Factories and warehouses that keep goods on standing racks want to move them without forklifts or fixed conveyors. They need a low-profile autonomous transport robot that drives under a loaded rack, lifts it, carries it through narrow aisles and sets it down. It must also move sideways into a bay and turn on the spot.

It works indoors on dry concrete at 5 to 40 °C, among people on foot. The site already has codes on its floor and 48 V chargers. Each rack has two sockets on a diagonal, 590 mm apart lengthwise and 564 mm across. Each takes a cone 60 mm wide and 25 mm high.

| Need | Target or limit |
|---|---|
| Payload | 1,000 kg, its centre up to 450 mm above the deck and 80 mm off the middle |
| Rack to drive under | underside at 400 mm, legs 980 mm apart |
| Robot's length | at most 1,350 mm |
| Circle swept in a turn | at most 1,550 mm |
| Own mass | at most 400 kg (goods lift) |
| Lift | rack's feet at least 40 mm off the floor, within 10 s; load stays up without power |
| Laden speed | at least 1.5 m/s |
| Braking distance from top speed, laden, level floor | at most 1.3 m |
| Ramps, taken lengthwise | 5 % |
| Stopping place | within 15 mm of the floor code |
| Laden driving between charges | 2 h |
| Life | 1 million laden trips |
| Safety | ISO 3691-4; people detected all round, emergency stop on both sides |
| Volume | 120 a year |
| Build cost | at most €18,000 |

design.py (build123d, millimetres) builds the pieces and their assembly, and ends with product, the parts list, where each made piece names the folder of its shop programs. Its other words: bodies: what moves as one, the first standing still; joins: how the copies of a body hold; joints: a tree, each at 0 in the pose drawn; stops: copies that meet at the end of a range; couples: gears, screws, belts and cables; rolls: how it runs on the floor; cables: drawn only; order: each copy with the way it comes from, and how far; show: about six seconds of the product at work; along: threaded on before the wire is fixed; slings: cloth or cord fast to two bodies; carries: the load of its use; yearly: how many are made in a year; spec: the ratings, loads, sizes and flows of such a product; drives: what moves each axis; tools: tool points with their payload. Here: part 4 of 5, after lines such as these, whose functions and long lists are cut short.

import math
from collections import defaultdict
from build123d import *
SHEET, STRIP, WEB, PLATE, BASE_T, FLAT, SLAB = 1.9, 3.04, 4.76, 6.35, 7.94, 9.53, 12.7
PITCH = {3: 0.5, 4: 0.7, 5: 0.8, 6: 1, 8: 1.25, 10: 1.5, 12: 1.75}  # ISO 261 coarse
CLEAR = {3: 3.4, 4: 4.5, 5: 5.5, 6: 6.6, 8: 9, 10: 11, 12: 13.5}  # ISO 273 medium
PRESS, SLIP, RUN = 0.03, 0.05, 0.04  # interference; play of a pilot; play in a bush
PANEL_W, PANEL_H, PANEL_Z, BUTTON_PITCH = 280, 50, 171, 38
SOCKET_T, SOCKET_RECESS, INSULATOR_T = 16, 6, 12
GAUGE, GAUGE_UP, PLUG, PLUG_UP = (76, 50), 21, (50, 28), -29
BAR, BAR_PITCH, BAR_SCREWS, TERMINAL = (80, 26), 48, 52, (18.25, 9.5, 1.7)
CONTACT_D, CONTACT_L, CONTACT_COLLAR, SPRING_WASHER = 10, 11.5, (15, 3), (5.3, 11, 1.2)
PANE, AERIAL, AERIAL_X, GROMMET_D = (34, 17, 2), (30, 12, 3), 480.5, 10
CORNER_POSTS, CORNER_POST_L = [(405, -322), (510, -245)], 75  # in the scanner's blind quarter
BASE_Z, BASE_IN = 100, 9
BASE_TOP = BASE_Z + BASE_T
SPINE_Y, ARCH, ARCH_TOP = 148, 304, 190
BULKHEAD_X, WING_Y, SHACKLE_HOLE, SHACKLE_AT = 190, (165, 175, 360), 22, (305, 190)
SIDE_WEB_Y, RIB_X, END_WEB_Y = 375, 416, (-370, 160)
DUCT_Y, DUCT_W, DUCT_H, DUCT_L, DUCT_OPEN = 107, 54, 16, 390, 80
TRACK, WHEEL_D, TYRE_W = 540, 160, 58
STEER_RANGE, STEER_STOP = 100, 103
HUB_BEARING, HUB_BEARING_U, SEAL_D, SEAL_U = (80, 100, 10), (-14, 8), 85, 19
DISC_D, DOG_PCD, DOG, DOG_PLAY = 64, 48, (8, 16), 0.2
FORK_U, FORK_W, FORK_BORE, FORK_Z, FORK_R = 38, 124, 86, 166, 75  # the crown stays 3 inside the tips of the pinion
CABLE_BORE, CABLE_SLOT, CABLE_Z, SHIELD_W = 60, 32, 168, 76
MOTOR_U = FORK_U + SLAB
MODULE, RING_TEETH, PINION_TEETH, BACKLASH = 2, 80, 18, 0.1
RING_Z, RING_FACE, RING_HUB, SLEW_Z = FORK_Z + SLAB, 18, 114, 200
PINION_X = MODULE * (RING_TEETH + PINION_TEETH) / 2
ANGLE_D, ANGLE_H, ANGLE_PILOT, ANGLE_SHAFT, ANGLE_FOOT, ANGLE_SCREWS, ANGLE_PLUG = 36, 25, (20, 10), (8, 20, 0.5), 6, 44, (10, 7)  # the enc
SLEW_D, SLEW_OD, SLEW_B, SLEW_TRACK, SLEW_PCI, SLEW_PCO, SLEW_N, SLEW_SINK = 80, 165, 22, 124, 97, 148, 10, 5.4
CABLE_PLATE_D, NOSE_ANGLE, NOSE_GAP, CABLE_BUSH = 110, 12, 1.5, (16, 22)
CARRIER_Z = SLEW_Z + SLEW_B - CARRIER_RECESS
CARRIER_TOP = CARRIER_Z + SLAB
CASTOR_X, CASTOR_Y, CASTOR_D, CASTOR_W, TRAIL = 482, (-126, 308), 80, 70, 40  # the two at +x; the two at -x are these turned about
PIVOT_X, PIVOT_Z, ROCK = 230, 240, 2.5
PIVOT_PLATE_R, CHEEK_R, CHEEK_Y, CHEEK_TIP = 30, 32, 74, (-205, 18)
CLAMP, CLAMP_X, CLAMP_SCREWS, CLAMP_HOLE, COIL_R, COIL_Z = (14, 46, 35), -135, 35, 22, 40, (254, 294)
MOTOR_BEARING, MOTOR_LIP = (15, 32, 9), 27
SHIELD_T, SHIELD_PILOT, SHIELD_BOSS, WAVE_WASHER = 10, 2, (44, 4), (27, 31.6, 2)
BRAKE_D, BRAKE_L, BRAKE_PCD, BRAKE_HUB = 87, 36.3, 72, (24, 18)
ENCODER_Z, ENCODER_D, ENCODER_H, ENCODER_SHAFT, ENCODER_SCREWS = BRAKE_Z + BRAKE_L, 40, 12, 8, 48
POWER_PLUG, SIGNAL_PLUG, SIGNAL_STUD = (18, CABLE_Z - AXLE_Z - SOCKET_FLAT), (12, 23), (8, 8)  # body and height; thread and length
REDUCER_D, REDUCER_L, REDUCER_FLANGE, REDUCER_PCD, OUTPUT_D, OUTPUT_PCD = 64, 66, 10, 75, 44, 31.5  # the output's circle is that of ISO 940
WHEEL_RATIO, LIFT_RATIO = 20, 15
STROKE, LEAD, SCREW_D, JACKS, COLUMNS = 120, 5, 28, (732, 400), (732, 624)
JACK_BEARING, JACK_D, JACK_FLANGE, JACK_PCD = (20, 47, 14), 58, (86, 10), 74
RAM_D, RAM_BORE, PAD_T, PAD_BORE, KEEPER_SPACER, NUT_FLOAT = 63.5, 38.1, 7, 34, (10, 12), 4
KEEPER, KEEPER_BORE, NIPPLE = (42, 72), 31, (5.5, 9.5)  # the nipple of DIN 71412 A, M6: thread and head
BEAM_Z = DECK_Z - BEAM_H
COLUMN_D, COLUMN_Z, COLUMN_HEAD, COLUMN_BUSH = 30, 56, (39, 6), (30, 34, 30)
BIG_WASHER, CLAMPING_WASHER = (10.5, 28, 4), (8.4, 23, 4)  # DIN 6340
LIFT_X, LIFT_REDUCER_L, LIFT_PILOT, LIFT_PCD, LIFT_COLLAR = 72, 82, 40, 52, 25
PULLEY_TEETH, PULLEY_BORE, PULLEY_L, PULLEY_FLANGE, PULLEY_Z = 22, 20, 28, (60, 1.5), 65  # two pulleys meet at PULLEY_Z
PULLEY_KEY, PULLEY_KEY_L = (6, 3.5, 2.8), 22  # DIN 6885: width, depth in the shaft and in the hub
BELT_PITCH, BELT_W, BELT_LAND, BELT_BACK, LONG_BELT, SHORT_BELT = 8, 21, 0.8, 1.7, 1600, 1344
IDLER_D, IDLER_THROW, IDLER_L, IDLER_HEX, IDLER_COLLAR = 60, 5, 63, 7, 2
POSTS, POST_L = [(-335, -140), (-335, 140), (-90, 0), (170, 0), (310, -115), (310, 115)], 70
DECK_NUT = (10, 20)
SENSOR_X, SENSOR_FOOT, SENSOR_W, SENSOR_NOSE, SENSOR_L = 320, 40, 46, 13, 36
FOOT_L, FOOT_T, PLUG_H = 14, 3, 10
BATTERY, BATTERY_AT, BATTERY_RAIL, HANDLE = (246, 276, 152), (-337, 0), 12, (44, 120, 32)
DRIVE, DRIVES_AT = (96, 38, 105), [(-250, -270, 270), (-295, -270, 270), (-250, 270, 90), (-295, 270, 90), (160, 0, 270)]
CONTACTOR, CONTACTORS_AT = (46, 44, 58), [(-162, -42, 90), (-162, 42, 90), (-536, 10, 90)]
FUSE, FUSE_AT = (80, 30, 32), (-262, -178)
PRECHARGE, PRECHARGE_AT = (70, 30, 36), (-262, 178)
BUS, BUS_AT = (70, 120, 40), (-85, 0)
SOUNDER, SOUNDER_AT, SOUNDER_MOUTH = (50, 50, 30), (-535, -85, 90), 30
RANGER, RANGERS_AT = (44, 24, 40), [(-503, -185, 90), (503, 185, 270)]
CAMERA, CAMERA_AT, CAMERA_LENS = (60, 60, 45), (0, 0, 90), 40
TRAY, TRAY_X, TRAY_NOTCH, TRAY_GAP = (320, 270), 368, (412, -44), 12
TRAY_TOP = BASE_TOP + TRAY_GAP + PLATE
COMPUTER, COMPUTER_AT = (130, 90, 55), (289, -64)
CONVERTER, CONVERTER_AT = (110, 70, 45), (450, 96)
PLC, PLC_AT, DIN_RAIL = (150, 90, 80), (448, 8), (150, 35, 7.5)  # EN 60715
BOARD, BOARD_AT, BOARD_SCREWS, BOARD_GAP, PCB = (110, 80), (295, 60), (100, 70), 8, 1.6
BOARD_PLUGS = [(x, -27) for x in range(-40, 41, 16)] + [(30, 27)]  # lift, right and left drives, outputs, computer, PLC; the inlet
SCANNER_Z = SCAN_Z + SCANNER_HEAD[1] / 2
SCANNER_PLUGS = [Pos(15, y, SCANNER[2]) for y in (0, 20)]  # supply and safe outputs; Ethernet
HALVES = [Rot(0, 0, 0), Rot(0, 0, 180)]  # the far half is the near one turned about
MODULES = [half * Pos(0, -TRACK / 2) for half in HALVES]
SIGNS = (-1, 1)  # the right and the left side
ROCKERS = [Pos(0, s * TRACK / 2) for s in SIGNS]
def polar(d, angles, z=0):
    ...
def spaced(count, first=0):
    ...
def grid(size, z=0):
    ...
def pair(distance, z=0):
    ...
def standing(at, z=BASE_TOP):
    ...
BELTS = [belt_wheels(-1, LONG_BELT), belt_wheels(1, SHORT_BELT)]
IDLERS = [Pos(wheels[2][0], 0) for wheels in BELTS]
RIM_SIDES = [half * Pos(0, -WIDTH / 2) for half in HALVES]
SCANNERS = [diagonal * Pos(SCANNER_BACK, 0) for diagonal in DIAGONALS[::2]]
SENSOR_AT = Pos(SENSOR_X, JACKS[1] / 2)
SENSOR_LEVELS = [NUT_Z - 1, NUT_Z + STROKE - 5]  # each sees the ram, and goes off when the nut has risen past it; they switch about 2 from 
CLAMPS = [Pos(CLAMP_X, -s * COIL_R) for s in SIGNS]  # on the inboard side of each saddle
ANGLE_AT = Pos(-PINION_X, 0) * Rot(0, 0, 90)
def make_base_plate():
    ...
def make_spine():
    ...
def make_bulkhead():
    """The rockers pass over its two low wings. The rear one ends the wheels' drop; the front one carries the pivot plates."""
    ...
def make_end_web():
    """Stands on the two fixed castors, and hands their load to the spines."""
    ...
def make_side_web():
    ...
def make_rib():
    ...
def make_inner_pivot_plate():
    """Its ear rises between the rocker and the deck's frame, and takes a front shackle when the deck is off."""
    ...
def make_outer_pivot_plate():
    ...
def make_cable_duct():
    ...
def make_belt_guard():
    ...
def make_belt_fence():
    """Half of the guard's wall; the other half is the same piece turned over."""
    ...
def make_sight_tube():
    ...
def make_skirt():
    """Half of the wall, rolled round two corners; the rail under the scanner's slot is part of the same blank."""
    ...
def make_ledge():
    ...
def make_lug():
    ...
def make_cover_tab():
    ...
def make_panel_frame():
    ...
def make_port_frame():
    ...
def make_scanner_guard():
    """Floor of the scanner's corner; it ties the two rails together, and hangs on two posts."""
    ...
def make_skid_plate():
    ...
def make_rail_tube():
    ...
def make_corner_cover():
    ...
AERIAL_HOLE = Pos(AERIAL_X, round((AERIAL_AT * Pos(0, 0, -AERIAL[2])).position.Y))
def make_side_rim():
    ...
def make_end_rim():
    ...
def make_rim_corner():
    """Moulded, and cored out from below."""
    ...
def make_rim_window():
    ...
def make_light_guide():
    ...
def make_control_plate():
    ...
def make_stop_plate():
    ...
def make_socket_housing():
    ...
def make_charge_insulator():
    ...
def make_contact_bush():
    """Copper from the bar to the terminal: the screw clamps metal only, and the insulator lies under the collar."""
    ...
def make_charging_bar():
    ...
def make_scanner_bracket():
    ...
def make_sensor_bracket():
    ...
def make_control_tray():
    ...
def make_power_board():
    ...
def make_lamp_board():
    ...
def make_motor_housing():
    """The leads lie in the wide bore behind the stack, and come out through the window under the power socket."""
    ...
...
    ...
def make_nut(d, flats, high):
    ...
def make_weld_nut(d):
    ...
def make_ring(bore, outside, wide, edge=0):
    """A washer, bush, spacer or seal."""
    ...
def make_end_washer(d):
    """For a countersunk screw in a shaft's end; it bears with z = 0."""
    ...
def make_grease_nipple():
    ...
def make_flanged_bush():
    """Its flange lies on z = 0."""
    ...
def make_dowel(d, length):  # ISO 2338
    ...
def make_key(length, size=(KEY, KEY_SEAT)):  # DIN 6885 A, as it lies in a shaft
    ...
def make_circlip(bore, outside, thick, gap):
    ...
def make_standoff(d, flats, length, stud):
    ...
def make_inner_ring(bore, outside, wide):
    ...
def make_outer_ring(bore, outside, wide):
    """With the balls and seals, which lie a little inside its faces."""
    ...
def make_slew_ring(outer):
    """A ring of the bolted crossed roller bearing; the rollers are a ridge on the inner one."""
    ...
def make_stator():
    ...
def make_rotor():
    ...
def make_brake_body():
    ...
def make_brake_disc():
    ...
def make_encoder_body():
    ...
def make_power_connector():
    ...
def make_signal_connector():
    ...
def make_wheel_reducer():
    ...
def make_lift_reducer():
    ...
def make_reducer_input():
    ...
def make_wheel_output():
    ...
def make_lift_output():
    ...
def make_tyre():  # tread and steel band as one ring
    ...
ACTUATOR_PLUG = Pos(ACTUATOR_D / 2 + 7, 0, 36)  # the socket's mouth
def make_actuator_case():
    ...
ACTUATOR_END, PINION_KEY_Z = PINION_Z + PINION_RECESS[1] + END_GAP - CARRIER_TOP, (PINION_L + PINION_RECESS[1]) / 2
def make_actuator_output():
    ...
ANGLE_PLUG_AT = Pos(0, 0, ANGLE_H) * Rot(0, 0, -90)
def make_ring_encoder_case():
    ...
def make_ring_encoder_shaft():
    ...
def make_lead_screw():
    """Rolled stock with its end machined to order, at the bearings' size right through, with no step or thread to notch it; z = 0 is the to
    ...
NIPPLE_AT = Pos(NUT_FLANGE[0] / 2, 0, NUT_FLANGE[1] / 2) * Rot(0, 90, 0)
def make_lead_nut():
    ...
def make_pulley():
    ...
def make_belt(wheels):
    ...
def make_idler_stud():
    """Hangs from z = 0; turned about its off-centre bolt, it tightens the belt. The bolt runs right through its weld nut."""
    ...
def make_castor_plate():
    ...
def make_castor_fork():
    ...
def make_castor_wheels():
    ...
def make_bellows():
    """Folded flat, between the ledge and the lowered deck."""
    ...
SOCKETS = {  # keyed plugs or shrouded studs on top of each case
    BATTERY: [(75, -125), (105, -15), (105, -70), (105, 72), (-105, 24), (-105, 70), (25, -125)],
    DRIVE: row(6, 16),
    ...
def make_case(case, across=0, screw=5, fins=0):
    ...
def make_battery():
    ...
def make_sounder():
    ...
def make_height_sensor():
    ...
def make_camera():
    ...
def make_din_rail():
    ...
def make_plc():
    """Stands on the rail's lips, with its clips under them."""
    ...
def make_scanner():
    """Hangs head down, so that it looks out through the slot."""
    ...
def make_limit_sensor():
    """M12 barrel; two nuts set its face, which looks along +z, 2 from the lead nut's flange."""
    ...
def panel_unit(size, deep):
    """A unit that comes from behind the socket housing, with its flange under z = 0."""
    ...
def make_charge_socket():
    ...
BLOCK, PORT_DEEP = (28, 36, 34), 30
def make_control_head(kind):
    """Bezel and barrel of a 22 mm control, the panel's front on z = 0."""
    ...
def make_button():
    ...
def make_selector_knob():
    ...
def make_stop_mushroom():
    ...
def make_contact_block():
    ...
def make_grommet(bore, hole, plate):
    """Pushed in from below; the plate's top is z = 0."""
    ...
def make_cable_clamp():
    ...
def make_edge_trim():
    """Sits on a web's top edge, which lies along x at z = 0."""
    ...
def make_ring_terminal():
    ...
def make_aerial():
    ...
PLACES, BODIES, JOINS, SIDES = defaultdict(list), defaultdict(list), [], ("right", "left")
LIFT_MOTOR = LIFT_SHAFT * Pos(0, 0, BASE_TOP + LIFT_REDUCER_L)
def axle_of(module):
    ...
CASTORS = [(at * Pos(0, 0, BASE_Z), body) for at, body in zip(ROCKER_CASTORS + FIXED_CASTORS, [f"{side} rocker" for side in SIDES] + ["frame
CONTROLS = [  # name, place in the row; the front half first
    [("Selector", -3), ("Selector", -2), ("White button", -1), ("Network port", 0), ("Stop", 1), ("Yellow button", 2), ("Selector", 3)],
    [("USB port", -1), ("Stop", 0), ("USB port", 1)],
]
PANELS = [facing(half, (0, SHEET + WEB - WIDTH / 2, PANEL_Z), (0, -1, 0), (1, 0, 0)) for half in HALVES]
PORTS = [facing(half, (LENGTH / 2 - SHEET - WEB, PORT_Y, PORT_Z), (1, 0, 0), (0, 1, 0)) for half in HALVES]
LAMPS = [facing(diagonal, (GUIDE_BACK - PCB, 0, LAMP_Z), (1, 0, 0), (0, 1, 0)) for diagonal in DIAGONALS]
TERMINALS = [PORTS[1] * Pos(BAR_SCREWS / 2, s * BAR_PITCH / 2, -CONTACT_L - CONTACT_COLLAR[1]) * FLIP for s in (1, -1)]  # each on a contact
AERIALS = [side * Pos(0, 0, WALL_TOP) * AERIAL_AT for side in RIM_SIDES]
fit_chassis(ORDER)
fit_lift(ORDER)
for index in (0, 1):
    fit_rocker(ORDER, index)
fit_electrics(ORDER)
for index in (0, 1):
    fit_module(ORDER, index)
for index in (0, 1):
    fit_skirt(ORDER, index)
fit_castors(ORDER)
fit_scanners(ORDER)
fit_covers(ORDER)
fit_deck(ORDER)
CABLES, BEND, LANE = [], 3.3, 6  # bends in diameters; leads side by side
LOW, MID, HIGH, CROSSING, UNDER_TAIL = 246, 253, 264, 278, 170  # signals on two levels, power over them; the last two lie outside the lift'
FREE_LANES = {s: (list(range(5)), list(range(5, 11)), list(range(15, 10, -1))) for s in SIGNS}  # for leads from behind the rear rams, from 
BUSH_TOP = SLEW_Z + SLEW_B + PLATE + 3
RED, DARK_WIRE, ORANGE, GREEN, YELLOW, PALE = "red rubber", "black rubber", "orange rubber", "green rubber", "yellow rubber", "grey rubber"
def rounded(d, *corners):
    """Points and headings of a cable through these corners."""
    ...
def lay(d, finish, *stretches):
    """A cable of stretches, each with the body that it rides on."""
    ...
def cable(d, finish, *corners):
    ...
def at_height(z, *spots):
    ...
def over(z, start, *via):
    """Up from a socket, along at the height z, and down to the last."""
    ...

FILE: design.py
def sockets(case, at, z=BASE_TOP):
    return [(standing(at, z) * Pos(x, y, case[2] + PLUG_H)).position for x, y in SOCKETS[case]]


def outlet(at, plug):
    return (at * Pos(0, 1.2 * plug[0], plug[1])).position


def loom(d, finish, s, lead, x, end, rises=True, rides=("frame", 0)):
    """Joins the next free lane of this side's duct at x, and follows it to the tray. Beside the battery the lanes lie on the spine. Its first points may ride on another body."""
    k = FREE_LANES[s][(x > -JACKS[0] / 2) + (x > -BULKHEAD_X)].pop(0)
    y, rear, z = s * (DUCT_Y + LANE * (k // 2 - 3.5)), s * (SPINE_Y + LANE * (k // 2) - 7), (LOW, MID)[k % 2]
    lane = [(x, rear), (-BULKHEAD_X - 14, rear), (DUCT_OPEN - DUCT_L / 2 - 10, y)] if x < -BULKHEAD_X else [(x, y)]
    lane += [(end.X - 35, y), end]
    points = rounded(d, *(over(z, *lead, *lane) if rises else [*lead, *at_height(z, *lane), end]))
    lay(d, finish, (rides[0], points[:rides[1]]), ("frame", points[rides[1]:]))


def coil(k, out):
    """A wheel motor's lead leans out of its bush and winds down to the clamp, in over two turns that open and close as the wheel steers."""
    s, lean = SIGNS[k], 135
    sweep = 900 - 90 * s

    def at(t):
        up, down = math.sin(math.pi / 2 * min(t, 1)), max(t - 1, 0)
        turn = lean * min(t, 1) ** 1.5 + (sweep - lean) * down
        z = BUSH_TOP + (COIL_Z[1] - BUSH_TOP) * up - (COIL_Z[1] - COIL_Z[0]) * math.sin(math.pi / 2 * down) ** 2
        return (MODULES[k] * Rot(0, 0, -s * turn) * Pos(out - COIL_R * up ** 2, 0, z)).position

    return [(at(t), (at(t) - at(t - 0.001)).normalized()) for t in [n / 4 for n in range(1, 5)] + [1 + n / 16 for n in range(1, 17)]]


def wire_module(k, wheel_drive, steering_drive):
    """On the fork the leads lie on the tyre's shield, and are gripped in the bush; from the rocker's clamp they reach the drives in a loose bend."""
    s, fork, rocker, motor = SIGNS[k], f"{SIDES[k]} fork", f"{SIDES[k]} rocker", axle_of(Pos()) * Pos(0, 0, MOTOR_U)
    power, signal = outlet(motor * POWER_AT, POWER_PLUG), outlet(motor * SIGNAL_AT, SIGNAL_PLUG)
    clamp, slot = (ROCKERS[k] * CLAMPS[k]).position, CABLE_Z + 3
    leads = [(9, ORANGE, -3, [power, power - (0, 10), (-3, FORK_U + 4, slot)], wheel_drive[1]),
             (6, GREEN, 4.5, [signal, signal - (0, 20), (signal.X, MOTOR_U + 38, CABLE_Z - 4), (8, MOTOR_U + 8, slot)], wheel_drive[2])]
    for d, finish, out, corners, end in leads:
        corners = [(MODULES[k] * Pos(corner)).position for corner in (*corners, (out, 0, slot), (out, 0, BUSH_TOP))]
        held = clamp + (0, s * out, COIL_Z[0])
        free = rounded(d, held, held - (25, 0), *at_height(COIL_Z[0] + 4, end), end)
        lay(d, finish, (fork, rounded(d, *corners)), (rocker, coil(k, out) + free[:2]), ("frame", free[3:]))
    plug, end = (ROCKERS[k] * Pos(PINION_X, 0, CARRIER_TOP) * ACTUATOR_PLUG).position, steering_drive[1]
    y, held = s * (TRACK / 2 - CHEEK_Y + 12), clamp + (0, -s * 3, COIL_Z[0] + 9)
    free = rounded(7, plug, *at_height(plug.Z, plug + (25, 0), (plug.X + 25, y), (-20, y)), held + (20, 0), held - (25, 0), *at_height(CROSSING - 8, (clamp.X - 75, end.Y - 9 * s), end), end)
    lay(7, ORANGE, (rocker, free[:10]), ("frame", free[12:]))


def wire_ring_encoder(k, plc):
    """Its lead shares the rocker's clamp, and joins the loom in a loose bend."""
    s, clamp = SIGNS[k], (ROCKERS[k] * CLAMPS[k]).position
    plug = outlet(ROCKERS[k] * ANGLE_AT * Pos(0, 0, CARRIER_TOP) * HALVES[k] * ANGLE_PLUG_AT, ANGLE_PLUG)
    y, x = clamp.Y + s * 3.5, -232
    loom(5, YELLOW, s, at_height(plug.Z, plug, (plug.X, y), (clamp.X - 25, y), (x, y)), x, plc, rises=False, rides=(f"{SIDES[k]} rocker", 4))


def wire_up():
    drives, contactors, rangers = ([sockets(case, at) for at in places] for case, places in ((DRIVE, DRIVES_AT), (CONTACTOR, CONTACTORS_AT), (RANGER, RANGERS_AT)))
    fuse, precharge, bus, lift = sockets(FUSE, FUSE_AT), sockets(PRECHARGE, PRECHARGE_AT), sockets(BUS, BUS_AT), drives[4]
    computer, converter, plc = sockets(COMPUTER, COMPUTER_AT, TRAY_TOP), sockets(CONVERTER, CONVERTER_AT, TRAY_TOP), sockets(PLC, PLC_AT, TRAY_TOP + DIN_RAIL[2])
    rows = {-1: iter(plc[:16]), 1: iter(plc[24:] + plc[16:24])}  # each side's leads take the PLC's nearer sockets in turn
    board = [(standing(BOARD_AT, TRAY_TOP + BOARD_GAP + PCB) * Pos(*at)).position for at in BOARD_PLUGS]
    battery = [top - Vector(0, 0, 4) for top in sockets(BATTERY, BATTERY_AT)]  # its plugs are angled
    side = lambda k, x, y: battery[k] + Vector(x, y) * 6.5

    # 48 V
    cable(8, RED, side(0, 0, -1), *at_height(battery[0].Z, fuse[1]), fuse[1])
    cable(8, RED, *over(HIGH, fuse[2], (contactors[0][0].X, -SPINE_Y), contactors[0][0]))
    cable(8, RED, *over(205, contactors[0][1], contactors[1][0]))
    cable(8, RED, *over(215, contactors[1][1], bus[4]))
    cable(8, DARK_WIRE, side(1, 1, 0), *at_height(battery[1].Z, bus[2]), bus[2])
    stud = contactors[1][0] - (6.5, 0, 4)
    cable(4, RED, stud, stud - (15, 0), *over(HIGH, stud - (15, 0), (stud.X - 15, SPINE_Y), precharge[2])[1:])
    cable(4, RED, *over(HIGH, precharge[1], (-200, SPINE_Y - 4), (bus[8].X, DUCT_Y), bus[8]))
    for s, wheel, steering, feeds in zip(SIGNS, drives[0:4:2], drives[1:4:2], (bus[0:2], bus[6:8])):
        for d, start, end, y in ((10, feeds[0], wheel[0], 158), (7, feeds[1], steering[0], 168)):
            cable(d, DARK_WIRE, start, *at_height(HIGH, start, (start.X, s * y)), *at_height(CROSSING + d - 7, (end.X, s * y), end), end)
    cable(9, DARK_WIRE, *over(HIGH - 6, bus[5], (-10, 70), (120, 70), lift[0]))
    port, bars = PORTS[0] * Pos(0, 0, -SOCKET_T), [(at * Pos(TERMINAL[0], 0, 2.8)).position for at in TERMINALS]
    plug, y = (port * Pos(13, PLUG_UP, -24)).position, battery[2].Y
    cable(9, DARK_WIRE, plug, plug - (30, 0), *at_height(HIGH, plug - (30, 0), (440, y), (300, y)), *at_height(CROSSING, (200, y), (-165, y)), side(2, 1, 0) + (12, 0), side(2, 1, 0))
    cable(6, RED, bars[0], *at_height(bars[0].Z, (bars[0].X, contactors[2][0].Y), contactors[2][0]), contactors[2][0])
    cable(6, RED, contactors[2][1], *at_height(battery[4].Z, contactors[2][1]), side(4, -1, 0))
    cable(6, DARK_WIRE, bars[1], (bars[1].X, battery[5].Y, bars[1].Z), (-520, battery[5].Y, bars[1].Z), (-520, battery[5].Y, battery[5].Z), side(5, -1, 0))

    # motors, and the drives' control and encoder outputs
    for k, (s, wheel, steering) in enumerate(zip(SIGNS, drives[0:4:2], drives[1:4:2])):
        wire_module(k, wheel, steering)
        cable(5, PALE, *over(LOW, wheel[4], steering[4]))
        for finish, start, x, end in ((YELLOW, wheel[3], -275, next(rows[s])), (YELLOW, steering[2], -314, next(rows[s])), (PALE, steering[3], -320, computer[13 + k]), (DARK_WIRE, steering[5], -326, board[1 + k])):
            loom(5, finish, s, [start, (x, start.Y - s * 15)], x, end)
    power, signal = outlet(LIFT_MOTOR * POWER_AT, POWER_PLUG), outlet(LIFT_MOTOR * SIGNAL_AT, SIGNAL_PLUG)
    cable(8, ORANGE, power, *at_height(188, power, (power.X, -66)), *at_height(MID, (power.X, -66), (120, -66), lift[4]), lift[4])
    cable(6, GREEN, signal, *at_height(HIGH, signal, (signal.X, -66), (118, -66), lift[2]), lift[2])
    cable(5, YELLOW, *over(MID, lift[1], next(rows[1])))
    cable(5, PALE, *over(LOW, lift[3], computer[12]))
    cable(5, DARK_WIRE, *over(HIGH - 4, lift[5], board[0]))

    # 24 V
    loom(5, RED, -1, fuse[:1], -245, converter[0])
    cable(5, DARK_WIRE, *over(MID + LANE, bus[3], (0, -DUCT_Y), (370, -DUCT_Y), converter[1]))
    cable(7, DARK_WIRE, *over(210, converter[2], (450, 128), (370, 128), board[6]))
    cable(6, DARK_WIRE, *over(HIGH - 4, board[5], next(rows[1])))
    cable(6, DARK_WIRE, *over(215, board[4], computer[9]))
    cable(5, DARK_WIRE, *over(HIGH - 4, board[3], (330, 0), next(rows[-1])))

    # PLC
    for s, lead, x in ((-1, contactors[0][2:], -148), (1, contactors[1][2:], -148), (1, precharge[:1], -245), (1, contactors[2][2:], -495), (-1, sockets(SOUNDER, SOUNDER_AT), -510), (-1, rangers[0], -460)):
        loom(4, PALE, s, lead, x, next(rows[s]))
    cable(4, PALE, *over(LOW, rangers[1][0], next(rows[1])))
    for lamp in LAMPS:
        s, back = round(math.copysign(1, lamp.position.Y)), (lamp * Pos(0, 0, -25)).position
        if lamp.position.X < 0:
            loom(4, PALE, s, [lamp.position, back, (-430, s * 250, MID)], -430, next(rows[s]), rises=False)
        else:
            end = next(rows[s])
            cable(4, PALE, lamp.position, back, *at_height(HIGH - 2, (533, s * 280), (533, s * 80), end), end)
    front, rear = ([(at * Pos(0, 0, SCANNER_Z + PLUG_H) * plug).position for plug in SCANNER_PLUGS] for at in SCANNERS)
    cable(6, YELLOW, *over(MID + 1, front[0], (540, -280), (540, -70), next(rows[-1])))
    cable(5, GREEN, *over(LOW, front[1], (546, -275), (546, -60), computer[11]))
    loom(6, YELLOW, 1, [rear[0], (-450, 270)], -450, next(rows[1]))
    loom(5, GREEN, 1, [rear[1], (-465, 250)], -465, computer[10])
    for level, x in zip(SENSOR_LEVELS, (278, 283)):
        tail, end = (SENSOR_AT * Pos(SENSOR_NOSE - SENSOR_L, 0, level)).position, next(rows[1])
        cable(4, PALE, tail, (x, tail.Y, level), *at_height(SENSOR_LEVELS[1], *[(x, tail.Y)] * (level < LOW), (x, DUCT_Y), end), end)
    network = iter((computer[2], computer[7], computer[8]))
    for panel, controls, s in zip(PANELS, CONTROLS, SIGNS):
        for k, (name, n) in enumerate(controls):
            x, z = 266 + LANE * k, 262 - LANE * k
            if "port" in name:
                start = (panel * Pos(n * BUTTON_PITCH, 0, -PORT_DEEP)).position
                lead = [start, start - (0, s * 14), Vector(start.X, start.Y - s * 14, z)]
            else:
                start = (panel * Pos(n * BUTTON_PITCH, BLOCK[1] / 2, -34)).position
                lead = [start, Vector(start.X, start.Y, z)]
            y = s * (SIDE_WEB_Y + 4)
            if (name, k) == ("Selector", 0):  # the main switch
                cable(4, PALE, *lead, *at_height(battery[6].Z, (battery[6].X, y)), side(6, 0, -1))
            else:  # forward past the pivot, and in under the rocker's tail
                end = next(network if "port" in name else rows[s])
                cable(4, YELLOW if name == "Stop" else PALE, *lead, (150, y, z), (x, y, z), *at_height(UNDER_TAIL, (x, y), (x, s * 220)), *at_height(HIGH - 4, (x, s * 220), (x, s * DUCT_Y), end), end)

    # computer
    cable(5, GREEN, *over(LOW, computer[5], next(rows[-1])))
    camera = sockets(CAMERA, CAMERA_AT)[0]
    cable(5, GREEN, camera, *at_height(182, camera, (camera.X, 72), (215, 72)), *at_height(215, (230, 15), computer[6]), computer[6])
    loom(5, PALE, 1, [side(3, 1, 0), side(3, 1, 0) + (40, 0)], -130, computer[0], rises=False)
    gauge = (port * Pos(25, GAUGE_UP, -14)).position
    cable(5, PALE, gauge, *at_height(gauge.Z, (390, gauge.Y), computer[4]), computer[4])
    for s, aerial, rim in zip(SIGNS, AERIALS, RIM_SIDES):
        lead = [(aerial * Pos(0, 0, -AERIAL[2])).position, *at_height(MID, (rim * AERIAL_HOLE).position)]
        if s < 0:
            cable(3, DARK_WIRE, *lead, *at_height(MID, (533, -290), (533, -100), computer[3]), computer[3])
        else:
            loom(3, DARK_WIRE, s, [*lead, (-420, 300, MID)], -420, computer[1], rises=False)

    # ring encoders
    for k, s in enumerate(SIGNS):
        wire_ring_encoder(k, next(rows[s]))

    # the charging socket's pilot pair
    pilot, end = (port * Pos(0, PLUG_UP, -24)).position, next(rows[1])
    cable(4, PALE, pilot, *over(LOW - LANE, pilot - (18, 0), (pilot.X - 18, -10), end))


wire_up()


def copies(name, piece):
    return [spot * piece for spot in PLACES[name]]


if __name__ == "__main__":
    assembly = Compound(children=[
        *copies("Base plate", make_base_plate()),  # Base plate
        *copies("Spine", make_spine()),  # Spine
        *copies("Bulkhead", make_bulkhead()),  # Bulkhead
        *copies("Side web", make_side_web()),  # Side web
        *copies("Rib", make_rib()),  # Rib
        *copies("End web", make_end_web()),  # End web
        *copies("Inner pivot plate", make_inner_pivot_plate()),  # Inner pivot plate
        *copies("Outer pivot plate", make_outer_pivot_plate()),  # Outer pivot plate
        *copies("Cable duct", make_cable_duct()),  # Cable duct
        *copies("Belt guard", make_belt_guard()),  # Belt guard
        *copies("Belt fence", make_belt_fence()),  # Belt fence
        *copies("Sight tube", make_sight_tube()),  # Sight tube
        *copies("Skirt", make_skirt()),  # Skirt
        *copies("Corner cover", make_corner_cover()),  # Corner cover
        *copies("Ledge", make_ledge()),  # Ledge
        *copies("Lug", make_lug()),  # Lug
        *copies("Cover tab", make_cover_tab()),  # Cover tab
        *copies("Panel frame", make_panel_frame()),  # Panel frame
        *copies("Rail tube", make_rail_tube()),  # Rail tube
        *copies("Port frame", make_port_frame()),  # Port frame
        *copies("Scanner guard", make_scanner_guard()),  # Scanner guard
        *copies("Skid plate", make_skid_plate()),  # Skid plate
        *copies("Side rim", make_side_rim()),  # Side rim
        *copies("End rim", make_end_rim()),  # End rim
        *copies("Rim corner", make_rim_corner()),  # Rim corner
        *copies("Rim window", make_rim_window()),  # Rim window
        *copies("Light guide", make_light_guide()),  # Light guide
        *copies("Control plate", make_control_plate()),  # Control plate
        *copies("Stop plate", make_stop_plate()),  # Stop plate
        *copies("Socket housing", make_socket_housing()),  # Socket housing
        *copies("Charge insulator", make_charge_insulator()),  # Charge insulator
        *copies("Charging bar", make_charging_bar()),  # Charging bar
        *copies("Contact bush", make_contact_bush()),  # Contact bush
        *copies("Scanner bracket", make_scanner_bracket()),  # Scanner bracket
        *copies("Sensor bracket", make_sensor_bracket()),  # Sensor bracket
        *copies("Control tray", make_control_tray()),  # Control tray
        *copies("Power board", make_power_board()),  # Power board
        *copies("Lamp board", make_lamp_board()),  # Lamp board
        *copies("Motor housing", make_motor_housing()),  # Motor housing
        *copies("Motor shield", make_motor_shield()),  # Motor shield
        *copies("Motor shaft", make_motor_shaft()),  # Motor shaft
        *copies("Motor hood", make_motor_hood()),  # Motor hood
        *copies("Spindle", make_spindle()),  # Spindle
        *copies("Wheel hub", make_wheel_hub()),  # Wheel hub
        *copies("Hub cap", make_hub_cap()),  # Hub cap
        *copies("Drive disc", make_drive_disc()),  # Drive disc
        *copies("Bearing spacer", make_bearing_spacer()),  # Bearing spacer
        *copies("Fork cheek", make_fork_cheek()),  # Fork cheek
        *copies("Fork crown", make_fork_crown()),  # Fork crown
        *copies("Carrier", make_carrier()),  # Carrier
        *copies("Tyre shield", make_tyre_shield()),  # Tyre shield
        *copies("Cable plate", make_cable_plate()),  # Cable plate
        *copies("Steering ring", make_steering_ring()),  # Steering ring
        *copies("Pinion", make_pinion()),  # Pinion
        *copies("Encoder gear", make_encoder_gear()),  # Encoder gear
        *copies("Saddle", make_saddle()),  # Saddle
        *copies("Rocker cheek", make_rocker_cheek()),  # Rocker cheek
        *copies("Pivot tube", make_pivot_tube()),  # Pivot tube
        *copies("Rocker tail", make_rocker_tail()),  # Rocker tail
        *copies("Right knee", make_right_knee()),  # Right knee
        *copies("Left knee", make_left_knee()),  # Left knee
        *copies("Castor seat", make_castor_seat()),  # Castor seat
        *copies("Pivot pin", make_pivot_pin()),  # Pivot pin
        *copies("Jack housing", make_jack_housing()),  # Jack housing
        *copies("Slinger", make_slinger()),  # Slinger
        *copies("Bearing sleeve", make_bearing_sleeve()),  # Bearing sleeve
        *copies("Pulley spacer", make_pulley_spacer()),  # Pulley spacer
        *copies("Ram", make_ram()),  # Ram
        *copies("Slide pad", make_slide_pad()),  # Slide pad
        *copies("Keeper", make_keeper()),  # Keeper
        *copies("Guide tube", make_guide_tube()),  # Guide tube
        *copies("Column", make_column()),  # Column
        *copies("Setting plate", make_setting_plate()),  # Setting plate
        *copies("Cross beam", make_cross_beam()),  # Cross beam
        *copies("Stringer", make_stringer()),  # Stringer
        *copies("Deck", make_deck()),  # Deck
        *copies("Deck edge", make_deck_edge()),  # Deck edge
        *copies("Cone", make_cone()),  # Cone
        *copies("Motor stator", make_stator()),  # Motor stator
        *copies("Motor rotor", make_rotor()),  # Motor rotor
        *copies("Brake body", make_brake_body()),  # Brake body
        *copies("Brake disc", make_brake_disc()),  # Brake disc
        *copies("Encoder body", make_encoder_body()),  # Encoder body
        *copies("Encoder disc", make_ring(ENCODER_SHAFT + PRESS, 26, 7)),  # Encoder disc
        *copies("Power connector", make_power_connector()),  # Power connector
        *copies("Signal connector", make_signal_connector()),  # Signal connector
        *copies("Wave washer", make_ring(*WAVE_WASHER)),  # Wave washer
        *copies("Wheel reducer case", make_wheel_reducer()),  # Wheel reducer case
        *copies("Wheel reducer input", make_reducer_input()),  # Wheel reducer input
        *copies("Wheel reducer output", make_wheel_output()),  # Wheel reducer output
        *copies("Lift reducer case", make_lift_reducer()),  # Lift reducer case
        *copies("Lift reducer input", make_reducer_input()),  # Lift reducer input
        *copies("Lift reducer output", make_lift_output()),  # Lift reducer output
        *copies("Steering motor case", make_actuator_case()),  # Steering motor case
        *copies("Steering motor output", make_actuator_output()),  # Steering motor output
        *copies("Ring encoder case", make_ring_encoder_case()),  # Ring encoder case
        *copies("Ring encoder shaft", make_ring_encoder_shaft()),  # Ring encoder shaft
        *copies("Bearing 6002 inner ring", make_inner_ring(*MOTOR_BEARING)),  # Bearing 6002 inner ring
        *copies("Bearing 6002 outer ring", make_outer_ring(*MOTOR_BEARING)),  # Bearing 6002 outer ring

        *copies("Bearing 6816 inner ring", make_inner_ring(*HUB_BEARING)),  # Bearing 6816 inner ring
        *copies("Bearing 6816 outer ring", make_outer_ring(*HUB_BEARING)),  # Bearing 6816 outer ring
        *copies("Bearing 7204 inner ring", make_inner_ring(*JACK_BEARING)),  # Bearing 7204 inner ring
        *copies("Bearing 7204 outer ring", make_outer_ring(*JACK_BEARING)),  # Bearing 7204 outer ring
        *copies("Slewing bearing outer ring", make_slew_ring(True)),  # Slewing bearing outer ring
        *copies("Slewing bearing inner ring", make_slew_ring(False)),  # Slewing bearing inner ring
        *copies("Shaft seal", make_ring(SEAL_D, HUB_BEARING[1], 9, 0.8)),  # Shaft seal
        *copies("Circlip 80", make_circlip(76.5, 89, 2.5, 9)),  # Circlip 80
        *copies("Circlip 47", make_circlip(40.7, 49.5, 1.75, 7)),  # Circlip 47
        *copies("Tyre", make_tyre()),  # Tyre
        *copies("Pivot bush", make_flanged_bush()),  # Pivot bush
        *copies("Bush 30x34x30", make_ring(*COLUMN_BUSH, 0.5)),  # Bush 30x34x30
        *copies("Key 5x5x12", make_key(12)),  # Key 5x5x12
        *copies("Key 5x5x25", make_key(25)),  # Key 5x5x25
        *copies("Key 6x6x22", make_key(PULLEY_KEY_L, PULLEY_KEY)),  # Key 6x6x22
        *copies("Lead screw", make_lead_screw()),  # Lead screw
        *copies("Lead nut", make_lead_nut()),  # Lead nut
        *copies("Grease nipple", make_grease_nipple()),  # Grease nipple
        *copies("Pulley", make_pulley()),  # Pulley
        *copies("Long belt", make_belt(BELTS[0])),  # Long belt
        *copies("Short belt", make_belt(BELTS[1])),  # Short belt
        *copies("Tension stud", make_idler_stud()),  # Tension stud
        *copies("Tension roller", make_ring(26.1, IDLER_D, IDLER_L - IDLER_HEX - 2 * IDLER_COLLAR - 0.4, 0.8)),  # Tension roller
        *copies("Castor plate", make_castor_plate()),  # Castor plate
        *copies("Castor fork", make_castor_fork()),  # Castor fork
        *copies("Castor wheels", make_castor_wheels()),  # Castor wheels
        *copies("Bellows", make_bellows()),  # Bellows
        *copies("Battery", make_battery()),  # Battery
        *copies("Wheel drive", make_case(DRIVE, fins=11)),  # Wheel drive
        *copies("Steering drive", make_case(DRIVE, fins=11)),  # Steering drive
        *copies("Lift drive", make_case(DRIVE, fins=11)),  # Lift drive
        *copies("Contactor", make_case(CONTACTOR)),  # Contactor
        *copies("Fuse holder", make_case(FUSE)),  # Fuse holder
        *copies("Precharge relay", make_case(PRECHARGE)),  # Precharge relay
        *copies("Bus block", make_case(BUS)),  # Bus block
        *copies("Sounder", make_sounder()),  # Sounder
        *copies("Height sensor", make_height_sensor()),  # Height sensor
        *copies("Floor camera", make_camera()),  # Floor camera
        *copies("Computer", make_case(COMPUTER, fins=15)),  # Computer
        *copies("Converter", make_case(CONVERTER, fins=12)),  # Converter
        *copies("Safety PLC", make_plc()),  # Safety PLC
        *copies("Mounting rail", make_din_rail()),  # Mounting rail
        *copies("Scanner", make_scanner()),  # Scanner
        *copies("Limit sensor", make_limit_sensor()),  # Limit sensor
        *copies("Sensor nut", make_nut(12, 17, 4)),  # Sensor nut
        *copies("Battery gauge", panel_unit(GAUGE, 14)),  # Battery gauge
        *copies("Charge socket", make_charge_socket()),  # Charge socket
        *copies("Aerial", make_aerial()),  # Aerial
        *copies("Selector bezel", make_control_head("selector")),  # Selector bezel
        *copies("Selector face", make_selector_knob()),  # Selector face
        *copies("Selector nut", make_nut(22, 26, 5)),  # Selector nut
        *copies("Selector block", make_contact_block()),  # Selector block
        *copies("White button bezel", make_control_head("button")),  # White button bezel
        *copies("White button face", make_button()),  # White button face
        *copies("White button nut", make_nut(22, 26, 5)),  # White button nut
        *copies("White button block", make_contact_block()),  # White button block
        *copies("Yellow button bezel", make_control_head("button")),  # Yellow button bezel
        *copies("Yellow button face", make_button()),  # Yellow button face
        *copies("Yellow button nut", make_nut(22, 26, 5)),  # Yellow button nut
        *copies("Yellow button block", make_contact_block()),  # Yellow button block
        *copies("Stop bezel", make_control_head("stop")),  # Stop bezel
        *copies("Stop face", make_stop_mushroom()),  # Stop face
        *copies("Stop nut", make_nut(22, 26, 5)),  # Stop nut
        *copies("Stop block", make_contact_block()),  # Stop block
        *copies("Network port", make_control_head("port")),  # Network port
        *copies("Network port nut", make_nut(22, 26, 5)),  # Network port nut
        *copies("USB port", make_control_head("port")),  # USB port
        *copies("USB port nut", make_nut(22, 26, 5)),  # USB port nut
        *copies("Weld nut M6", make_weld_nut(6)),  # Weld nut M6
        *copies("Weld nut M10", make_weld_nut(10)),  # Weld nut M10
        *copies("Cover screw M6x10", make_cover_screw(6, 10)),  # Cover screw M6x10
        *copies("Deck nut", make_ring(6, *DECK_NUT, 0.3)),  # Deck nut
        *copies("Corner post", make_standoff(6, 10, CORNER_POST_L, 7)),  # Corner post
        *copies("Edge trim", make_edge_trim()),  # Edge trim
        *copies("Ring terminal", make_ring_terminal()),  # Ring terminal
        *copies("Guard post", make_standoff(6, 10, POST_L, 7)),  # Guard post
        *copies("Board post", make_standoff(3, 5.5, BOARD_GAP, 6)),  # Board post
        *copies("Tray spacer", make_ring(CLEAR[6], 14, TRAY_GAP)),  # Tray spacer
        *copies("Clamping washer", make_ring(*CLAMPING_WASHER)),  # Clamping washer
        *copies("Big washer", make_ring(*BIG_WASHER)),  # Big washer
        *copies("End washer M5", make_end_washer(5)),  # End washer M5
        *copies("End washer M8", make_end_washer(8)),  # End washer M8
        *copies("Spring washer", make_ring(*SPRING_WASHER)),  # Spring washer
        *copies("Grommet", make_grommet(5, GROMMET_D, WEB)),  # Grommet
        *copies("Cable bush", make_grommet(*CABLE_BUSH, PLATE)),  # Cable bush
        *copies("Cable clamp", make_cable_clamp()),  # Cable clamp
        *copies("Keeper spacer", make_ring(CLEAR[6], *KEEPER_SPACER)),  # Keeper spacer
        *copies("Dowel 8x16", make_dowel(*DOG)),  # Dowel 8x16
        *copies("Dowel 6x20", make_dowel(6, 20)),  # Dowel 6x20
        *copies("Nut M5", make_nut(5, 8, 4.7)),  # Nut M5
        *copies("Screw M6x25", make_cap_screw(6, 25)),  # Screw M6x25
        *copies("Screw M6x30", make_cap_screw(6, 30)),  # Screw M6x30
        *copies("Screw M6x16", make_cap_screw(6, 16)),  # Screw M6x16
        *copies("Sunk screw M8x20", make_sunk_screw(8, 20)),  # Sunk screw M8x20
        *copies("Screw M4x45", make_cap_screw(4, 45)),  # Screw M4x45
        *copies("Screw M3x8", make_cap_screw(3, 8)),  # Screw M3x8
        *copies("Screw M4x25", make_cap_screw(4, 25)),  # Screw M4x25
        *copies("Screw M5x12", make_cap_screw(5, 12)),  # Screw M5x12
        *copies("Screw M5x16", make_cap_screw(5, 16)),  # Screw M5x16
        *copies("Screw M10x80", make_cap_screw(10, 80)),  # Screw M10x80
        *copies("Screw M6x20", make_cap_screw(6, 20)),  # Screw M6x20
        *copies("Screw M5x10", make_cap_screw(5, 10)),  # Screw M5x10
        *copies("Screw M6x10", make_cap_screw(6, 10)),  # Screw M6x10
        *copies("Button screw M5x8", make_button_screw(5, 8)),  # Button screw M5x8
        *copies("Screw M3x6", make_cap_screw(3, 6)),  # Screw M3x6
        *copies("Button screw M4x6", make_button_screw(4, 6)),  # Button screw M4x6
        *copies("Button screw M4x12", make_button_screw(4, 12)),  # Button screw M4x12
        *copies("Screw M4x20", make_cap_screw(4, 20)),  # Screw M4x20
        *copies("Sunk screw M6x16", make_sunk_screw(6, 16)),  # Sunk screw M6x16
        *copies("Sunk screw M5x30", make_sunk_screw(5, 30)),  # Sunk screw M5x30
        *copies("Screw M4x16", make_cap_screw(4, 16)),  # Screw M4x16
        *copies("Screw M5x25", make_cap_screw(5, 25)),  # Screw M5x25
        *copies("Set screw M4x6", make_set_screw(4, 6)),  # Set screw M4x6
        *copies("Screw M8x25", make_cap_screw(8, 25)),  # Screw M8x25
        *copies("Sunk screw M6x30", make_sunk_screw(6, 30)),  # Sunk screw M6x30
        *copies("Sunk screw M5x16", make_sunk_screw(5, 16)),  # Sunk screw M5x16
        *copies("Screw M10x25", make_cap_screw(10, 25)),  # Screw M10x25
        *copies("Button screw M6x10", make_button_screw(6, 10)),  # Button screw M6x10
        *copies("Button screw M4x8", make_button_screw(4, 8)),  # Button screw M4x8
        *copies("Screw M10x20", make_cap_screw(10, 20)),  # Screw M10x20
        *copies("Screw M3x10", make_cap_screw(3, 10)),  # Screw M3x10
        *copies("Screw M5x40", make_cap_screw(5, 40)),  # Screw M5x40
        *copies("Screw M8x16", make_cap_screw(8, 16)),  # Screw M8x16
        *copies("Deck screw M6x16", make_sunk_screw(6, 16)),  # Deck screw M6x16
    ])

S355, S235, DC01, C45, CRMO, ALU = "structural steel S355", "mild steel S235", "steel DC01", "steel C45", "alloy steel 42CrMo4", "aluminium 6061-T6"
WHITE, DARK, SHADE, CHASSIS = "#e9e8e6 paint", "#4c4d53 paint", "#6a6966 paint", "#8c8f93 paint"
ZINC, BLACKENED, BLACK, GREY = "zinc steel", "blackened steel", "black plastic", "grey plastic"
FRAMELESS = "frameless servo motor 85 x 23, bore 51, 48 V, 2.4 N m, 6.7 peak, wound for 4300 rpm at 28 A, thermistor"
BRAKE = "spring-applied brake 4 N m, 24 V 20 W, bore 14, 87 x 36.3"
ENCODER = "two-channel multiturn kit encoder 40, bore 8, 5 V"
WHEEL_REDUCER = "two-stage planetary reducer 64, 20:1, 50 N m, 80 peak, flange output"
LIFT_REDUCER = "two-stage planetary reducer 64, 15:1, 44 N m, keyed shaft 20, tapped M8"
STEERING_MOTOR = "servo gear motor 48 V 200 W, planetary 30:1, 17 N m, multiturn absolute encoder, keyed shaft 14, tapped M5"
RING_ENCODER = "multiturn absolute encoder 36, SSI, 24 V 1 W, shaft 8 with a flat, angled keyed plug"
JACK_BALLS = "sealed angular contact ball bearing 7204-2RS, 20 x 47 x 14, for pairing, greased for life"
SLEWING_BEARING = "bolted crossed roller bearing 80 x 165 x 22, static 50.9 kN"
LEAD_SCREW = "trapezoidal lead screw Tr 28 x 5 with bronze flange nut, self-locking, thread 183 long, nut with a grease hole M6"
BELT = "timing belt round-tooth 8 mm with carbon cords, 21 wide, 2 kN working pull, endless"
TENSIONER = "eccentric belt tension roller 60 x 52 on ball bearings"
CASTOR = "twin-wheel swivel castor 80 x 70, trail 40, polyurethane, ball races, 100 high, 600 kg"
SELECTOR = "rotary selector button 22 mm, two positions, latching, 1 NO + 1 NC contact block"
START_BUTTON = "industrial push button 22 mm, momentary, flush, 1 NO, white"
RESET_BUTTON = "industrial push button 22 mm, momentary, flush, 1 NO, yellow"
STOP_BUTTON = "emergency stop button 22 mm, 38 mm head, twist release, 2 NC"
NETWORK_PORT, USB_PORT = "RJ45 panel coupler 22 mm", "USB panel coupler 22 mm"


def made(folder, material, finish, threads=()):
    return {"folder": folder, "material": material, "finish": finish, **({"threads": threads} if threads else {})}


def bought(name, material, finish, grams, threads=(), **more):
    return {"bought": name, "material": material, "finish": finish, "grams": grams, **({"threads": threads} if threads else {}), **more}


def thread(d, low, high, male=False, pitch=None):
    return {"male": male, "d": d, "pitch": pitch or PITCH[d], "from": [0, 0, low], "to": [0, 0, high]}


def stud(d, length):
    return [thread(d, -length, 0, True)]


def holes(d, spots, depth):
    return [{"male": False, "d": d, "pitch": PITCH[d], "from": list(spot.position), "to": list(spot.position + Vector(0, 0, depth))} for spot in spots]


def joint(name, kind, on, moves, at, axis=(0, 0, 1), **more):
    return {"name": name, "type": kind, "on": on, "moves": moves, "at": list(at.position), "axis": list(axis), **more}


JOINTS = [
    joint("lift", "slide", "frame", "deck", Pos(0, 0, BEAM_Z), range=[0, STROKE]),
    joint("lift shaft", "hinge", "frame", "lift shaft", LIFT_MOTOR),
    joint("lift rotor", "hinge", "frame", "lift rotor", LIFT_MOTOR),
    *[joint(f"screw {k}", "hinge", "frame", f"screw {k}", at) for k, at in enumerate(grid(JACKS, BASE_TOP), 1)],
    *[joint(f"roller {k}", "hinge", "frame", f"roller {k}", at * Pos(0, 0, PULLEY_Z)) for k, at in enumerate(IDLERS, 1)],
]
COUPLES = [
    *[{"follows": f"screw {k}", "drive": "lift", "ratio": -360 / LEAD, "between": [f"Lead screw-{k}", f"Lead nut-{k}"], "unit": True} for k in (2, 3, 4)],
    {"follows": "lift shaft", "drive": "screw 2", "between": ["Pulley-5", "Pulley-2"], "belt": "Long belt-1"},
    {"follows": "screw 1", "drive": "lift shaft", "between": ["Pulley-1", "Pulley-6"], "belt": "Short belt-1"},
    {"follows": "roller 1", "drive": "lift shaft", "between": ["Tension roller-1", "Pulley-5"], "belt": "Long belt-1", "crossed": True},
    {"follows": "roller 2", "drive": "lift shaft", "between": ["Tension roller-2", "Pulley-6"], "belt": "Short belt-1", "crossed": True},
    {"follows": "lift rotor", "drive": "lift shaft", "ratio": LIFT_RATIO, "between": ["Lift reducer input-1", "Lift reducer output-1"], "unit": True},
]
# The screws' lead angle of 3.6 degrees is under their friction angle of 7, so a raised load stays up without belts or brake. They need 2.4 N m a kN.
# The lift's drive limits the torque to 35 N m; if all of it goes into one belt, that is 1,250 N of the 2,000 that it bears.
# Each belt is tightened to 625 N a strand, which is set by ear or meter: the long belt's free run from the motor sounds 82 Hz, the short one's 111.
# A front screw's end then bends with 75 MPa at its bearing, and with 61 at the keyseat, before the clamped sleeves take their share.
# The rockers put 38 % of the laden weight on the driven wheels, 2,450 N each; their peak torque is the reducer's, and needs a floor of friction 0.5.
DRIVES = [{"joint": "lift", "by": ["Motor stator-1", "Motor rotor-1"], "rated": 12000, "peak": 14500, "speed": 15, "brake": True}]
STOPS = [{"joint": "lift", "at": 0, "between": ["Setting plate-1", "Guide tube-1"]}, {"joint": "lift", "at": STROKE, "between": ["Column-1", "Guide tube-1"]}]
for n, (frame, under, name) in enumerate(zip(MODULES, ROCKERS, SIDES), 1):
    JOINTS += [
        joint(f"{name} rocker", "hinge", "frame", f"{name} rocker", under * Pos(PIVOT_X, 0, PIVOT_Z), (0, 1, 0), range=[-ROCK, ROCK], holds_by="load"),  # the floor moves it
        joint(f"{name} steering", "hinge", f"{name} rocker", f"{name} fork", frame * Pos(0, 0, SLEW_Z), range=[-STEER_RANGE, STEER_RANGE]),
        joint(f"{name} pinion", "hinge", f"{name} rocker", f"{name} pinion", under * Pos(PINION_X, 0, CARRIER_Z)),
        joint(f"{name} encoder", "hinge", f"{name} rocker", f"{name} encoder", under * ANGLE_AT * Pos(0, 0, CARRIER_Z)),
        joint(f"{name} wheel", "hinge", f"{name} fork", f"{name} wheel", axle_of(frame), (0, 1, 0)),
        joint(f"{name} rotor", "hinge", f"{name} fork", f"{name} rotor", axle_of(frame), (0, 1, 0)),
    ]
    COUPLES += [
        {"follows": f"{name} pinion", "drive": f"{name} steering", "ratio": -RING_TEETH / PINION_TEETH, "between": [f"Pinion-{n}", f"Steering ring-{n}"]},
        {"follows": f"{name} encoder", "drive": f"{name} steering", "ratio": -RING_TEETH / PINION_TEETH, "between": [f"Encoder gear-{n}", f"Steering ring-{n}"]},
        {"follows": f"{name} rotor", "drive": f"{name} wheel", "ratio": WHEEL_RATIO, "between": [f"Wheel reducer input-{n}", f"Wheel reducer output-{n}"], "unit": True},
    ]
    DRIVES += [
        {"joint": f"{name} steering", "by": [f"Steering motor case-{n}", f"Steering motor output-{n}"], "rated": 72, "peak": 140, "speed": 90, "brake": False},
        {"joint": f"{name} wheel", "by": [f"Motor stator-{n + 1}", f"Motor rotor-{n + 1}"], "rated": 45, "peak": 80, "speed": 1290, "brake": True},
    ]
    STOPS += [{"joint": f"{name} rocker", "at": -ROCK, "between": [f"Rocker cheek-{2 * n}", "Bulkhead-2"]}, {"joint": f"{name} rocker", "at": ROCK, "between": [f"Rocker tail-{n}", f"Rib-{n + 1}"]}]
for n, (frame, body) in enumerate(CASTORS, 1):
    JOINTS += [joint(f"castor {n}", "hinge", body, f"castor {n}", frame), joint(f"castor wheel {n}", "hinge", f"castor {n}", f"castor wheel {n}", Pos(TRAIL, 0, CASTOR_D / 2 - BASE_Z) * frame, (0, 1, 0))]
SWIVELS = [f"{name} steering" for name in SIDES] + [f"castor {n}" for n in (1, 2, 3, 4)]

product = {
    "name": "Low transport robot with lifting deck, 1,000 kg",
    "yearly": 120,
    "pieces": {
        "Base plate": made("base_plate", S355, CHASSIS),
        "Spine": made("spine", S355, CHASSIS),
        "Bulkhead": made("bulkhead", S355, CHASSIS),
        "Side web": made("side_web", S355, CHASSIS),
        "Rib": made("rib", S355, CHASSIS),
        "End web": made("end_web", S355, CHASSIS),
        "Inner pivot plate": made("inner_pivot_plate", S355, CHASSIS),
        "Outer pivot plate": made("outer_pivot_plate", S355, CHASSIS),
        "Cable duct": made("cable_duct", DC01, CHASSIS),
        "Belt guard": made("belt_guard", DC01, DARK),
        "Belt fence": made("belt_fence", DC01, DARK),
        "Sight tube": made("sight_tube", S235, DARK),
        "Skirt": made("skirt", S235, WHITE),
        "Corner cover": made("corner_cover", DC01, WHITE),
        "Ledge": made("ledge", S235, WHITE),
        "Lug": made("lug", S235, WHITE),
        "Cover tab": made("cover_tab", S235, WHITE),
        "Panel frame": made("panel_frame", S235, WHITE),
        "Rail tube": made("rail_tube", S235, WHITE),
        "Port frame": made("port_frame", S235, WHITE),
        "Scanner guard": made("scanner_guard", S235, SHADE),
        "Skid plate": made("skid_plate", S235, SHADE),
        "Side rim": made("side_rim", DC01, DARK),
        "End rim": made("end_rim", DC01, DARK),
        "Rim corner": made("rim_corner", "PC-ABS", "#4c4d53 plastic"),
        "Rim window": made("rim_window", "acrylic", "#c8c8cc plastic"),
        "Light guide": made("light_guide", "acrylic", "#b4ccff plastic"),
        "Control plate": made("control_plate", "stainless steel 304", "stainless steel"),
        "Stop plate": made("stop_plate", "stainless steel 304", "stainless steel"),
        "Socket housing": made("socket_housing", "acetal (POM)", "#555557 plastic"),
        "Charge insulator": made("charge_insulator", "acetal (POM)", "white plastic"),
        "Charging bar": made("charging_bar", "copper", "copper"),
        "Contact bush": made("contact_bush", "copper", "tin"),
        "Scanner bracket": made("scanner_bracket", S235, ZINC),
        "Sensor bracket": made("sensor_bracket", S235, ZINC),
        "Control tray": made("control_tray", ALU, "aluminium"),
        "Power board": made("power_board", "FR4", "green"),
        "Lamp board": made("lamp_board", "FR4", "green"),
        "Motor housing": made("motor_housing", ALU, "aluminium"),
        "Motor shield": made("motor_shield", C45, BLACKENED),
        "Motor shaft": made("motor_shaft", CRMO, "steel"),
        "Motor hood": made("motor_hood", ALU, "black anodised aluminium"),
        "Spindle": made("spindle", CRMO, BLACKENED),
        "Wheel hub": made("wheel_hub", S355, BLACKENED),
        "Hub cap": made("hub_cap", S355, BLACKENED),
        "Drive disc": made("drive_disc", S355, BLACKENED),
        "Bearing spacer": made("bearing_spacer", S355, BLACKENED),
        "Fork cheek": made("fork_cheek", S355, DARK),
        "Fork crown": made("fork_crown", S355, DARK),
        "Carrier": made("carrier", S355, DARK),
        "Tyre shield": made("tyre_shield", DC01, DARK),
        "Cable plate": made("cable_plate", S355, ZINC),
        "Steering ring": made("steering_ring", CRMO, BLACKENED),
        "Pinion": made("pinion", CRMO, BLACKENED),
        "Encoder gear": made("encoder_gear", ALU, "aluminium"),
        "Saddle": made("saddle", S355, DARK),
        "Rocker cheek": made("rocker_cheek", S355, DARK),
        "Pivot tube": made("pivot_tube", S355, DARK),
        "Rocker tail": made("rocker_tail", S355, DARK),
        "Right knee": made("right_knee", S355, DARK),
        "Left knee": made("left_knee", S355, DARK),
        "Castor seat": made("castor_seat", S355, DARK),
        "Pivot pin": made("pivot_pin", C45, "chrome"),
        "Jack housing": made("jack_housing", S355, BLACKENED),
        "Slinger": made("slinger", C45, BLACKENED),
        "Bearing sleeve": made("bearing_sleeve", C45, BLACKENED),
        "Pulley spacer": made("pulley_spacer", C45, BLACKENED),
        "Ram": made("ram", ALU, "aluminium"),
        "Slide pad": made("slide_pad", "acetal (POM)", "white plastic"),
        "Keeper": made("keeper", S355, ZINC),
        "Guide tube": made("guide_tube", ALU, "aluminium"),
        "Column": made("column", C45, "chrome"),
        "Setting plate": made("setting_plate", S355, ZINC),
        "Cross beam": made("cross_beam", S355, DARK),
        "Stringer": made("stringer", S355, DARK),
        "Deck": made("deck", S355, "#77787c paint"),
        "Deck edge": made("deck_edge", S235, "#77787c paint"),
        "Cone": made("cone", C45, "#4a4b50 paint"),
        "Motor stator": bought(FRAMELESS, "laminated steel, copper", "copper", 465),
        "Motor rotor": bought(FRAMELESS, "steel, neodymium magnets", "nickel", 191),
        "Brake body": bought(BRAKE, "steel", ZINC, 820, holes(3, pair(ENCODER_SCREWS, BRAKE_L), -8)),
        "Brake disc": bought(BRAKE, "steel", BLACKENED, 80),
        "Encoder body": bought(ENCODER, "PBT-GF30", BLACK, 22),
        "Encoder disc": bought(ENCODER, "steel", "steel", 15),
        "Power connector": bought("angled flange connector, keyed, 3 + 2 poles, 48 V 50 A", "brass", "nickel", 70),
        "Signal connector": bought("angled signal connector, swivelling, keyed, 12 poles, M8 stud", "brass", "nickel", 25, stud(*SIGNAL_STUD)),
        "Wave washer": bought("wave spring washer for a bearing of 32, free height 3, fitted 2, 60 N", "spring steel", BLACKENED, 1),
        "Wheel reducer case": bought(WHEEL_REDUCER, "steel", BLACKENED, 650),
        "Wheel reducer input": bought(WHEEL_REDUCER, "steel", "steel", 70),
        "Wheel reducer output": bought(WHEEL_REDUCER, "steel", "steel", 450, holes(5, polar(OUTPUT_PCD, spaced(6, 30), -REDUCER_L), 12)),
        "Lift reducer case": bought(LIFT_REDUCER, "steel", BLACKENED, 880, holes(5, polar(LIFT_PCD, spaced(4, 45), -LIFT_REDUCER_L), 12)),
        "Lift reducer input": bought(LIFT_REDUCER, "steel", "steel", 70),
        "Lift reducer output": bought(LIFT_REDUCER, "steel", "steel", 700, [thread(8, STUB_END - BASE_TOP - LIFT_REDUCER_L, STUB_END - BASE_TOP - LIFT_REDUCER_L + 19)]),
        "Steering motor case": bought(STEERING_MOTOR, "aluminium", BLACKENED, 1250),
        "Steering motor output": bought(STEERING_MOTOR, "steel", "steel", 150, [thread(5, ACTUATOR_END, ACTUATOR_END + 14)]),
        "Ring encoder case": bought(RING_ENCODER, "aluminium", BLACKENED, 95),
        "Ring encoder shaft": bought(RING_ENCODER, "stainless steel", "steel", 15),
        "Bearing 6002 inner ring": bought("deep groove ball bearing 6002-2Z C3, 15 x 32 x 9", "bearing steel", "steel", 11),
        "Bearing 6002 outer ring": bought("deep groove ball bearing 6002-2Z C3, 15 x 32 x 9", "bearing steel", "steel", 19),
        "Bearing 6816 inner ring": bought("thin section bearing 80 x 100 x 10, radial, C3, 15 kN", "bearing steel", "steel", 63),
        "Bearing 6816 outer ring": bought("thin section bearing 80 x 100 x 10, radial, C3, 15 kN", "bearing steel", "steel", 89),
        "Bearing 7204 inner ring": bought(JACK_BALLS, "bearing steel", "steel", 38),
        "Bearing 7204 outer ring": bought(JACK_BALLS, "bearing steel", "steel", 70),
        "Slewing bearing outer ring": bought(SLEWING_BEARING, "bearing steel", "steel", 1479),
        "Slewing bearing inner ring": bought(SLEWING_BEARING, "bearing steel", "steel", 1121, holes(5, polar(SLEW_PCI, spaced(SLEW_N)), SLEW_B)),
        "Shaft seal": bought("rotary shaft seal 85 x 100 x 9, type A, nbr", "rubber NBR", "black rubber", 30),
        "Circlip 80": bought("shaft circlip DIN 471 80 x 2.5, groove 76.5 x 2.65", "spring steel", BLACKENED, 28),
        "Circlip 47": bought("bore circlip DIN 472 47 x 1.75, groove 49.5 x 1.85", "spring steel", BLACKENED, 6.5),
        "Tyre": bought("press-on tyre 160 x 58 x 140, polyurethane 92 Shore A on a steel band, 700 kg", "polyurethane on steel", "#3c3c3e rubber", 750),
        "Pivot bush": bought("flanged wrapped composite bush 25 x 28 x 21.5", "steel, bronze and PTFE", "bronze", 24),
        "Bush 30x34x30": bought("wrapped composite bush 30 x 34 x 30", "steel, bronze and PTFE", "bronze", 45),
        "Key 5x5x12": bought("shaft key with round ends, 5 wide, 12 long, DIN 6885", "steel C45", "steel", 2),
        "Key 5x5x25": bought("shaft key with round ends, 5 wide, 25 long, DIN 6885", "steel C45", "steel", 5),
        "Key 6x6x22": bought("shaft key with round ends, 6 wide, 22 long, DIN 6885", "steel C45", "steel", 6),
        "Lead screw": bought(LEAD_SCREW, "steel C45", "steel", 980, [thread(8, STUB_END - BASE_TOP, STUB_END - BASE_TOP + 19)]),
        "Lead nut": bought(LEAD_SCREW, "phosphor bronze", "bronze", 430, [{"male": False, "d": 6, "pitch": 1, "from": list(NIPPLE_AT.position), "to": list((NIPPLE_AT * Pos(0, 0, -NIPPLE[0] - 1.5)).position)}]),
        "Grease nipple": bought("grease nipple DIN 71412 A, M6", "steel", ZINC, 3, stud(6, NIPPLE[0])),
        "Pulley": bought("timing pulley 8 mm pitch, 22 teeth, 21 mm belt, bore 20, keyway", "steel", BLACKENED, 390),
        "Long belt": bought(f"{BELT}, {LONG_BELT} long, {LONG_BELT // BELT_PITCH} teeth", "rubber", "black rubber", 160, flexible=True),
        "Short belt": bought(f"{BELT}, {SHORT_BELT} long, {SHORT_BELT // BELT_PITCH} teeth", "rubber", "black rubber", 135, flexible=True),
        "Tension stud": bought(TENSIONER, "steel", ZINC, 230),
        "Tension roller": bought(TENSIONER, "steel", "steel", 480),
        "Castor plate": bought(CASTOR, "steel", ZINC, 1080),
        "Castor fork": bought(CASTOR, "steel", BLACKENED, 820),
        "Castor wheels": bought(CASTOR, "polyurethane on steel", "#2c2c2e rubber", 1250),
        "Bellows": bought("lift table bellows 1118 x 751, 160 open, coated fabric", "fabric", "black fabric", 700),
        "Battery": bought("lithium-ion battery 48 V 40 Ah with protection, thermistor, main contactor, fused charge input, CAN and two handles", "steel case", "#2a3d66 paint", 21000),
        "Wheel drive": bought("servo drive 48 V, 30 A, 80 A peak, CANopen, safe torque off, logic 24 V 5 W, safe brake output 1.5 A, encoder output", "aluminium", "aluminium", 620),
        "Steering drive": bought("servo drive 48 V, 8 A, 24 A peak, CANopen, safe torque off, logic 24 V 5 W, encoder output", "aluminium", "aluminium", 480),
        "Lift drive": bought("servo drive 48 V, 25 A, 50 A peak, CANopen, safe torque off, logic 24 V 5 W, safe brake output 1.5 A", "aluminium", "aluminium", 560),
        "Contactor": bought("sealed DC contactor 150 A, coil 24 V 2 W, mirror contact", "PA6-GF30", BLACK, 220),
        "Fuse holder": bought("covered fuse holder with fuses 100 A and 15 A, 80 V DC", "PA6-GF30", "red plastic", 120),
        "Bus block": bought("two-pole distribution block 48 V 160 A with fuses 2 x 40 A, 25 A and 2 x 15 A, finger safe", "PA6-GF30", GREY, 450),
        "Precharge relay": bought("precharge relay 48 V with a resistor of 22 ohm 50 W, coil 24 V 1 W", "aluminium", "aluminium", 110),
        "Sounder": bought("multi-tone sounder 24 V 1 W, 85 dB", "ABS", BLACK, 60),
        "Height sensor": bought("laser distance sensor 24 V 1 W, 100 to 400 mm within 0.5", "ABS", "#2a3d66 plastic", 60),
        "Floor camera": bought("floor code camera with ring light, 24 V 4 W, Ethernet", "aluminium", BLACKENED, 200),
        "Computer": bought("fanless navigation computer 24 V 25 W with inertial sensor, WiFi, Ethernet switch and two CAN buses, CANopen master", "aluminium", BLACKENED, 950),
        "Converter": bought("DC converter 48 V to 24 V, 10 A", "aluminium", "aluminium", 550),
        "Safety PLC": bought("modular safety PLC 24 V 14 W, PL e: head with Ethernet, modules for 24 safe and 2 analogue inputs, 12 safe and 24 signal outputs, four incremental and two SSI encoders; clips on a 35 mm rail", "PC-ABS", "yellow plastic", 950),
        "Mounting rail": bought("top-hat rail EN 60715 35 x 7.5, 150 long", "steel", ZINC, 48),
